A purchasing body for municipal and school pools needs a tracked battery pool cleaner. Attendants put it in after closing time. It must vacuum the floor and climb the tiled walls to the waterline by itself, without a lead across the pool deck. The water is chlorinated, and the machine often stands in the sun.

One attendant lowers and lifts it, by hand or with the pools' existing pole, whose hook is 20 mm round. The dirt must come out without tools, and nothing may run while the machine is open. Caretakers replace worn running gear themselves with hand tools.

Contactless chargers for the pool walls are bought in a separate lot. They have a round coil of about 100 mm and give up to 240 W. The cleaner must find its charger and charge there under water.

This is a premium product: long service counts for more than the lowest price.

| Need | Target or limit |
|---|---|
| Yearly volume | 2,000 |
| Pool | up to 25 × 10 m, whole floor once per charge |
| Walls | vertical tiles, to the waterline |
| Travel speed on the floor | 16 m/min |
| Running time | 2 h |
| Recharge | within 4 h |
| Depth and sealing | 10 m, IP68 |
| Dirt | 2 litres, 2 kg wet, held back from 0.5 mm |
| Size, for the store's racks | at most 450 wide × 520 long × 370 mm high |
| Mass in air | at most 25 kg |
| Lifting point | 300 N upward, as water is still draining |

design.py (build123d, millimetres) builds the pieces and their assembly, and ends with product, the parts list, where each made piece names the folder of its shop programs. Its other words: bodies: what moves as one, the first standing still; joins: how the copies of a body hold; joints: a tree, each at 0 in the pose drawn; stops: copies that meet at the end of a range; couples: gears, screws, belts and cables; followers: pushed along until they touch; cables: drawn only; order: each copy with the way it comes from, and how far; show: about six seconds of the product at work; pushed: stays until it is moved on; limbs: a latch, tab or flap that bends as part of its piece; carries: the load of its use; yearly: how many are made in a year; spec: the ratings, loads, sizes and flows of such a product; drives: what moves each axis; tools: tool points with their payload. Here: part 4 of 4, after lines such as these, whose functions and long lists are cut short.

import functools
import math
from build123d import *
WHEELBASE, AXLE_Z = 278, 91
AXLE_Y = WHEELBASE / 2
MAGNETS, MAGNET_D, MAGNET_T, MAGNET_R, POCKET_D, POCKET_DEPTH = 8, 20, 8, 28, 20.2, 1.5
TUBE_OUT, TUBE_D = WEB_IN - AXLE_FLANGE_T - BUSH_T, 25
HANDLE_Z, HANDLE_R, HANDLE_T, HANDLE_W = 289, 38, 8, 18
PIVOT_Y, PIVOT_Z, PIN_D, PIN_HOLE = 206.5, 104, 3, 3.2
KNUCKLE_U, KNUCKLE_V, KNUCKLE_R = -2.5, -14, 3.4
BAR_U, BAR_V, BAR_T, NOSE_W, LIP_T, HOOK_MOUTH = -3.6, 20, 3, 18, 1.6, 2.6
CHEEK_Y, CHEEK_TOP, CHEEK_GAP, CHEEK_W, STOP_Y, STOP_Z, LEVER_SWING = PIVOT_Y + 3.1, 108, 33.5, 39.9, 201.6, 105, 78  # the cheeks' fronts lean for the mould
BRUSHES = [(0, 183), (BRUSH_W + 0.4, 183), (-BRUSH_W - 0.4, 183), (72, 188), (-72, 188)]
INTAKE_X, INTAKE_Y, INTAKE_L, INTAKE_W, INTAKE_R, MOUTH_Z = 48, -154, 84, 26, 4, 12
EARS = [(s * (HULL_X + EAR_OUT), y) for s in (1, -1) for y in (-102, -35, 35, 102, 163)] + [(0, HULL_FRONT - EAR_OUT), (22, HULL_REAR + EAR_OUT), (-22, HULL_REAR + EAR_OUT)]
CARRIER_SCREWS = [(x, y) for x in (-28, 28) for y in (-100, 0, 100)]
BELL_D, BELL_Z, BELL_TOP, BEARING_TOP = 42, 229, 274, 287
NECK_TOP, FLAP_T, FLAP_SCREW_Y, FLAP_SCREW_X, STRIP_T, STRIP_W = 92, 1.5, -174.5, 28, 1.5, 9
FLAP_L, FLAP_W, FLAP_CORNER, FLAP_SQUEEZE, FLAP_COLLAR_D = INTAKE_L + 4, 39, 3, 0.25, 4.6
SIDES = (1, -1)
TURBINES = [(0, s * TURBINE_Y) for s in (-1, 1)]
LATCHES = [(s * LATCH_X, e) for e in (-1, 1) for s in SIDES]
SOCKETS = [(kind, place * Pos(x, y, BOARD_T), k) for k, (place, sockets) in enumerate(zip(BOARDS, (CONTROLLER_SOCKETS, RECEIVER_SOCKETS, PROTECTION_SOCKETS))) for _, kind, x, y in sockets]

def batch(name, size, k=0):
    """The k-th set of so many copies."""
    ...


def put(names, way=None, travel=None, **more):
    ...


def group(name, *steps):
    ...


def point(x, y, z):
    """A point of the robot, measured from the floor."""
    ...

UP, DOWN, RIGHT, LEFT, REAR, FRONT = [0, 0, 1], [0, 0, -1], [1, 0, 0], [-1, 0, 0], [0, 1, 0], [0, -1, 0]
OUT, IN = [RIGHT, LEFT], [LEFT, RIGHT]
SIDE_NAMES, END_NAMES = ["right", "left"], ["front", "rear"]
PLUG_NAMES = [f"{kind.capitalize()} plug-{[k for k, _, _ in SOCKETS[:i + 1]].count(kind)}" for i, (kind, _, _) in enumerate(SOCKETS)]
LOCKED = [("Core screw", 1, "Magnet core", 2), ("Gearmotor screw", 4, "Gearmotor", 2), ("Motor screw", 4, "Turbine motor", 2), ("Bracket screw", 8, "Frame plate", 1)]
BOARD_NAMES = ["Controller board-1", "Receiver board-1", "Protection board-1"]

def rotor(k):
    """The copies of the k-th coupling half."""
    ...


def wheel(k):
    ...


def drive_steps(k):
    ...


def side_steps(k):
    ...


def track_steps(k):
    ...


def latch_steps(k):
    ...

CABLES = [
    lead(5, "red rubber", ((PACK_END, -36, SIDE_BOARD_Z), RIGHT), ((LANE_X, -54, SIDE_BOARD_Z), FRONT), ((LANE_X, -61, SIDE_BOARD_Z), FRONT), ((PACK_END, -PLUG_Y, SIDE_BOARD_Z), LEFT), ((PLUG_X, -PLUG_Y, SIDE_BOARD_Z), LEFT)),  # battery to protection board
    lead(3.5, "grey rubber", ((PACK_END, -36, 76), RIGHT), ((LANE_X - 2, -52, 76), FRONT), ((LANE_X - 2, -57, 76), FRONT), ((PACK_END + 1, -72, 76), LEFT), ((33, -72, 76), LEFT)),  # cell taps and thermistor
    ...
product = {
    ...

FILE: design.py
    "bodies": {
        "hull": ["Hull-1"],
        **{f"{name} drive": [f"Gearmotor shaft-{k + 1}", *rotor(k), *rotor(k + 2), f"Magnet cap-{k + 1}", *wheel(k), f"Wheel float-{k + 1}"] for k, name in enumerate(SIDE_NAMES)},
        **{f"{name} idler": [*wheel(k + 2), f"Idler collar-{k + 1}", f"Hub washer-{k + 5}", f"Hub screw-{k + 5}"] for k, name in enumerate(SIDE_NAMES)},
        **{f"{name} turbine": [f"{piece}-{k + 1}" for piece in ("Turbine shaft", "Magnet core", "Core screw", "Inner ring magnet", "Outer ring magnet", "Propeller")] + batch("Propeller bush", 2, k) for k, name in enumerate(END_NAMES)},
        **{f"lever {n}": [f"Latch lever-{n}"] for n in range(1, 5)},
        **{f"hook {n}": [f"Latch hook-{n}", f"Knuckle pin-{n}"] for n in range(1, 5)},
    },
    "joins": [
        *[[magnet, f"Coupling disc-{k + 1}", "glue"] for k in range(4) for magnet in batch("Coupling magnet", MAGNETS, k)],
        *[join for n in (1, 2) for join in (
            [f"Magnet cap-{n}", f"Coupling disc-{n + 2}", "glue"], [f"Float-{n}", f"Side frame-{n}", "glue"], [f"Spindle-{n}", "Lid-1", "glue"], [f"Rear mesh-{n}", "Filter basket-1", "weld"],
            [f"Inner ring magnet-{n}", f"Magnet core-{n}", "glue"], [f"Outer ring magnet-{n}", f"Propeller-{n}", "glue"],
            [f"Wheel float-{n}", f"Wheel-{n}", "glue"], [f"Side seal-{n}", "Hood-1", "glue"], [f"Cable tie-{n}", f"Pillar-{2 * n - 1}", "tie"],
            [f"Coupling disc-{n + 2}", f"Axle-{n}", "glue"], [f"Filter gasket-{n}", "Base-1", "glue"], [f"End pad-{n}", "Deck-1", "glue"])],
        *[[f"Axle bush-{k + 1}", f"Side frame-{k // 2 % 2 + 1}", "press"] for k in range(8)],
        *[[f"Propeller bush-{k + 1}", f"Propeller-{k // 2 + 1}", "press"] for k in range(4)],
        *[join for n in range(1, 5) for join in ([f"Hinge pin-{n}", "Base-1", "press"], [f"Latch hook-{n}", f"Knuckle pin-{n}", "snap"])],
        *[[standoff, "Deck-1", "press"] for standoff in batch("Standoff", 12)],
        *[[name, BOARD_NAMES[k], "solder"] for name, (_, _, k) in zip(PLUG_NAMES, SOCKETS)],
        # the coil is bonded at its centre only, by a pad of neutral-cure silicone 40 across that fills its eye: at depth the wall bows freely and doesn't bend the ferrite
        ["Charging coil-1", "Hull-1", "glue"], ["Water sensor-1", "Lid-1", "glue"], ["Desiccant-1", "Frame plate-1", "glue"], *[[pad, "Deck-1", "glue"] for pad in batch("Battery pad", 3)],
        ["Battery mat-1", "Frame plate-1", "glue"], ["Reed switch-1", "Lid-1", "glue"], ["Hood magnet-1", "Hood-1", "glue"],
        *[[f"Hub screw-{n}", shaft, "glue"] for n, shaft in enumerate(batch("Gearmotor shaft", 2) + batch("Axle", 4), 1)],
        *[[screw, f"{nut}-{k + 1}", "glue"] for name, each, nut, nuts in LOCKED for k in range(nuts) for screw in batch(name, each, k)],
        ["Front mesh-1", "Filter basket-1", "weld"], ["Filter basket-1", "Filter floor-1", "snap"],
    ],
    "joints": [
        *[{"name": f"{name} {part}", "type": "hinge", "on": "hull", "moves": f"{name} {body}", "at": point(s * TUBE_OUT, y, AXLE_Z), "axis": RIGHT} for name, s in zip(SIDE_NAMES, SIDES) for part, body, y in (("track", "drive", AXLE_Y), ("idler", "idler", -AXLE_Y))],
        *[{"name": f"{name} turbine", "type": "hinge", "on": "hull", "moves": f"{name} turbine", "at": point(x, y, BELL_TOP), "axis": DOWN} for name, (x, y) in zip(END_NAMES, TURBINES)],
        *[joint for n, (x, e) in enumerate(LATCHES, 1) for joint in (
            {"name": f"latch {n}", "type": "hinge", "on": "hull", "moves": f"lever {n}", "at": point(x, e * PIVOT_Y, PIVOT_Z), "axis": [e, 0, 0], "range": [0, LEVER_SWING]},
            {"name": f"hook {n}", "type": "hinge", "on": f"lever {n}", "moves": f"hook {n}", "at": point(x, e * (PIVOT_Y + KNUCKLE_U), PIVOT_Z + KNUCKLE_V), "axis": [-e, 0, 0], "range": [0, 81]})],
    ],
    "stops": [{"joint": f"latch {n}", "at": angle, "between": [f"Latch lever-{n}", "Base-1"]} for n in range(1, 5) for angle in (0, LEVER_SWING)],
    "followers": [{"joint": f"hook {n}", "between": [f"Latch hook-{n}", f"Catch-{n}"], "pushed": True} for n in range(1, 5)],
    "couples": [{"follows": f"{name} idler", "drive": f"{name} track", "between": [f"Wheel-{k + 3}", f"Wheel-{k + 1}"], "belt": f"Track-{k + 1}"} for k, name in enumerate(SIDE_NAMES)],
    "limbs": [{"name": f"flap {k + 1}", "of": f"Intake flap-{k + 1}", "box": [[-FLAP_L / 2 - 1, STRIP_W / 2 + 2, -1], [FLAP_L / 2 + 1, FLAP_W, FLAP_T + 1]], "at": point(s * INTAKE_X, FLAP_SCREW_Y + STRIP_W / 2 + 2, NECK_TOP + FLAP_T), "axis": RIGHT, "range": [0, 55]} for k, s in enumerate(SIDES)],
    # Tracks: 3400 rpm / 100 = 34 rpm on a pitch radius of 76 is 16 m/min; the peak is where the coupling slips.
    "drives": [*[{"joint": f"{name} track", "by": [f"Gearmotor-{k + 1}", f"Gearmotor shaft-{k + 1}"], "rated": 3, "peak": 4.3, "speed": 204} for k, name in enumerate(SIDE_NAMES)],
               *[{"joint": f"{name} turbine", "by": [f"Turbine motor-{k + 1}", f"Turbine shaft-{k + 1}"], "rated": 0.18, "peak": 0.24, "speed": 18000} for k, name in enumerate(END_NAMES)]],
    "tools": [{"on": "Filter floor-1", "at": point(0, INTAKE_Y, NECK_TOP), "payload_kg": 2}],
    "cables": CABLES,
    "order": [
        put("Hull-1"),
        *drive_steps(0), *drive_steps(1),
        group("deck", put("Deck-1"), put(batch("Standoff", 4, 0), DOWN, 15), put(batch("Standoff", 4, 1), FRONT, 15), put(batch("Standoff", 4, 2), REAR, 15), put("Battery pad-1", DOWN, 80), put("Battery pad-2", FRONT, 15), put("Battery pad-3", REAR, 15),
              *[put(f"End pad-{k + 1}", IN[k], 10) for k in (0, 1)]),
        *[group(f"board {k + 1}", put(BOARD_NAMES[k]), put([name for name, (_, _, j) in zip(PLUG_NAMES, SOCKETS) if j == k], way, 25)) for k, way in enumerate((UP, REAR, FRONT))],
        group("frame", put("Frame plate-1"), put("Battery mat-1", UP, 10), put("Battery-1", UP, 80), put("@deck", UP, 90), put(batch("Deck screw", 4), UP, 90),
              *[step for k, way in enumerate((UP, REAR, FRONT)) for step in (put(f"@board {k + 1}", way, 30), put(batch("Board screw", 4, k), way, 30))],
              put("@drive 1", UP, 80), put("@drive 2", UP, 80), put(batch("Bracket screw", 8), UP, 80), put("Desiccant-1", FRONT, 40), put(batch("Pillar", 4), UP, 20)),
        put("@frame", UP, 130), put(batch("Plate washer", 4), UP, 110), put(batch("Plate screw", 4), UP, 120), put(batch("Cable tie", 2), in_place="tied"),
        put("Charging coil-1", path=[[0, -3, 0], [0, 0, 120]]), put("Lid seal-1", UP, 20),
        *[group(f"core {n}", put(f"Magnet core-{n}"), put(f"Inner ring magnet-{n}", UP, 25)) for n in (1, 2)],
        group("turbine drives", put("Motor carrier-1"), *[put([f"Turbine motor-{n}", f"Turbine shaft-{n}"], DOWN, 40) for n in (1, 2)], put(batch("Motor screw", 8), UP, 30), put("@core 1", UP, 30), put("@core 2", UP, 30), put(batch("Core screw", 2), RIGHT, 15)),
        group("sink", put("Heat sink-1"), put("Sink seal-1", DOWN, 15)),
        group("lid", put("Lid-1"), put(batch("Spindle", 2), UP, 20), put(["Water sensor-1", "Reed switch-1"], DOWN, 70), put("@turbine drives", DOWN, 110), put(batch("Carrier screw", len(CARRIER_SCREWS)), DOWN, 100),
              put("@sink", UP, 30), put(batch("Sink screw", 2), DOWN, 100)),
        put("@lid", UP, 60), put(batch("Lid screw", len(EARS)), UP, 80),
        group("valve", put("Relief valve-1"), put("Valve seal-1", DOWN, 15)), put("@valve", UP, 20),  # after the leak test
        *side_steps(0), *side_steps(1),
        *[step for k in range(4) for step in latch_steps(k)],
        group("base", put("Base-1"), put(batch("Filter gasket", 2), UP, 20), *[step for n, (x, e) in enumerate(LATCHES, 1) for step in (put(f"@latch {n}", [0, e, 0], 25), put(f"Hinge pin-{n}", RIGHT if x > 0 else LEFT, 50))]),
        put("@base", DOWN, 110),
        group("sole", put("Sole-1"), put(batch("Brush", 2 * len(BRUSHES)), UP, 50)),
        put("@sole", DOWN, 30), put(batch("Keel screw", 4) + batch("Sole screw", 4), DOWN, 30),
        *track_steps(0), *track_steps(1),
        put("Handle-1", UP, 60), put(batch("Handle screw", 2), UP, 90),
        *[step for n in (1, 2) for step in (
            group(f"propeller {n}", put(f"Propeller-{n}"), put(f"Propeller bush-{2 * n - 1}", UP, 15), put(f"Propeller bush-{2 * n}", DOWN, 55), put(f"Outer ring magnet-{n}", DOWN, 30)),
            put(f"@propeller {n}", UP, 70), put(f"Propeller clip-{n}", LEFT, 15))],
        put(batch("Outlet", 2), UP, 70), put(batch("Outlet screw", 8), UP, 90), put([*batch("Outlet seal", 2), "Handle seal-1"], UP, 60),
        group("basket", put("Filter basket-1"), put("Front mesh-1", path=[[0, 6, 0], [0, 0, -130]]), put(batch("Rear mesh", 2), path=[[0, -16, 0], [0, 0, -190]])),
        group("filter", put("Filter floor-1"), put(batch("Intake flap", 2), UP, 20), put("Flap strip-1", UP, 20), put(batch("Flap screw", 4), UP, 20), put("@basket", UP, 60)),
        put("@filter", UP, 230),
        group("hood", put("Hood-1"), *[step for k, way in enumerate((FRONT, REAR)) for step in (put(batch("Catch", 2, k), way, 25), put(batch("Catch screw", 4, k), [-v for v in way], 20))], put(batch("Side seal", 2), DOWN, 130), put("Hood magnet-1", DOWN, 40)),
        put("@hood", UP, 250),
        *[put(f"Latch hook-{n}", turn={"at": point(x, e * (PIVOT_Y + BAR_U - BAR_T / 2), PIVOT_Z + BAR_V + 2), "axis": [e, 0, 0], "angle": 9}, path=[[0, 0, 1.5], [0, 25 * e, 0]]) for n, (x, e) in enumerate(LATCHES, 1)],
    ],
    "show": [
        {"move": {"front turbine": 1080, "rear turbine": 1080, "flap 1": 45, "flap 2": 45}, "seconds": 1, "steady": True},
        {"move": {"right track": 400, "left track": 400, "front turbine": 3240, "rear turbine": 3240}, "seconds": 2, "steady": True},
        {"move": {"right track": 600, "left track": 200, "front turbine": 4320, "rear turbine": 4320}, "seconds": 1, "steady": True},
        {"move": {"right track": 1000, "left track": 600, "front turbine": 6480, "rear turbine": 6480}, "seconds": 2, "steady": True},
    ],
    "carries": [{"on": ["Filter floor-1"], "newtons": 20}],
    "spec": {"size": [410, 460, 320], "grams": 21000, "volts": 25.9, "watts": 178, "ip": 68, "run_hours": 2,
             "loads": [{"on": "Handle-1", "newtons": 300, "way": UP, "at": point(0, 0, HANDLE_Z + HANDLE_R - HANDLE_T)}]},  # lifted out of the pool, still full of water
}
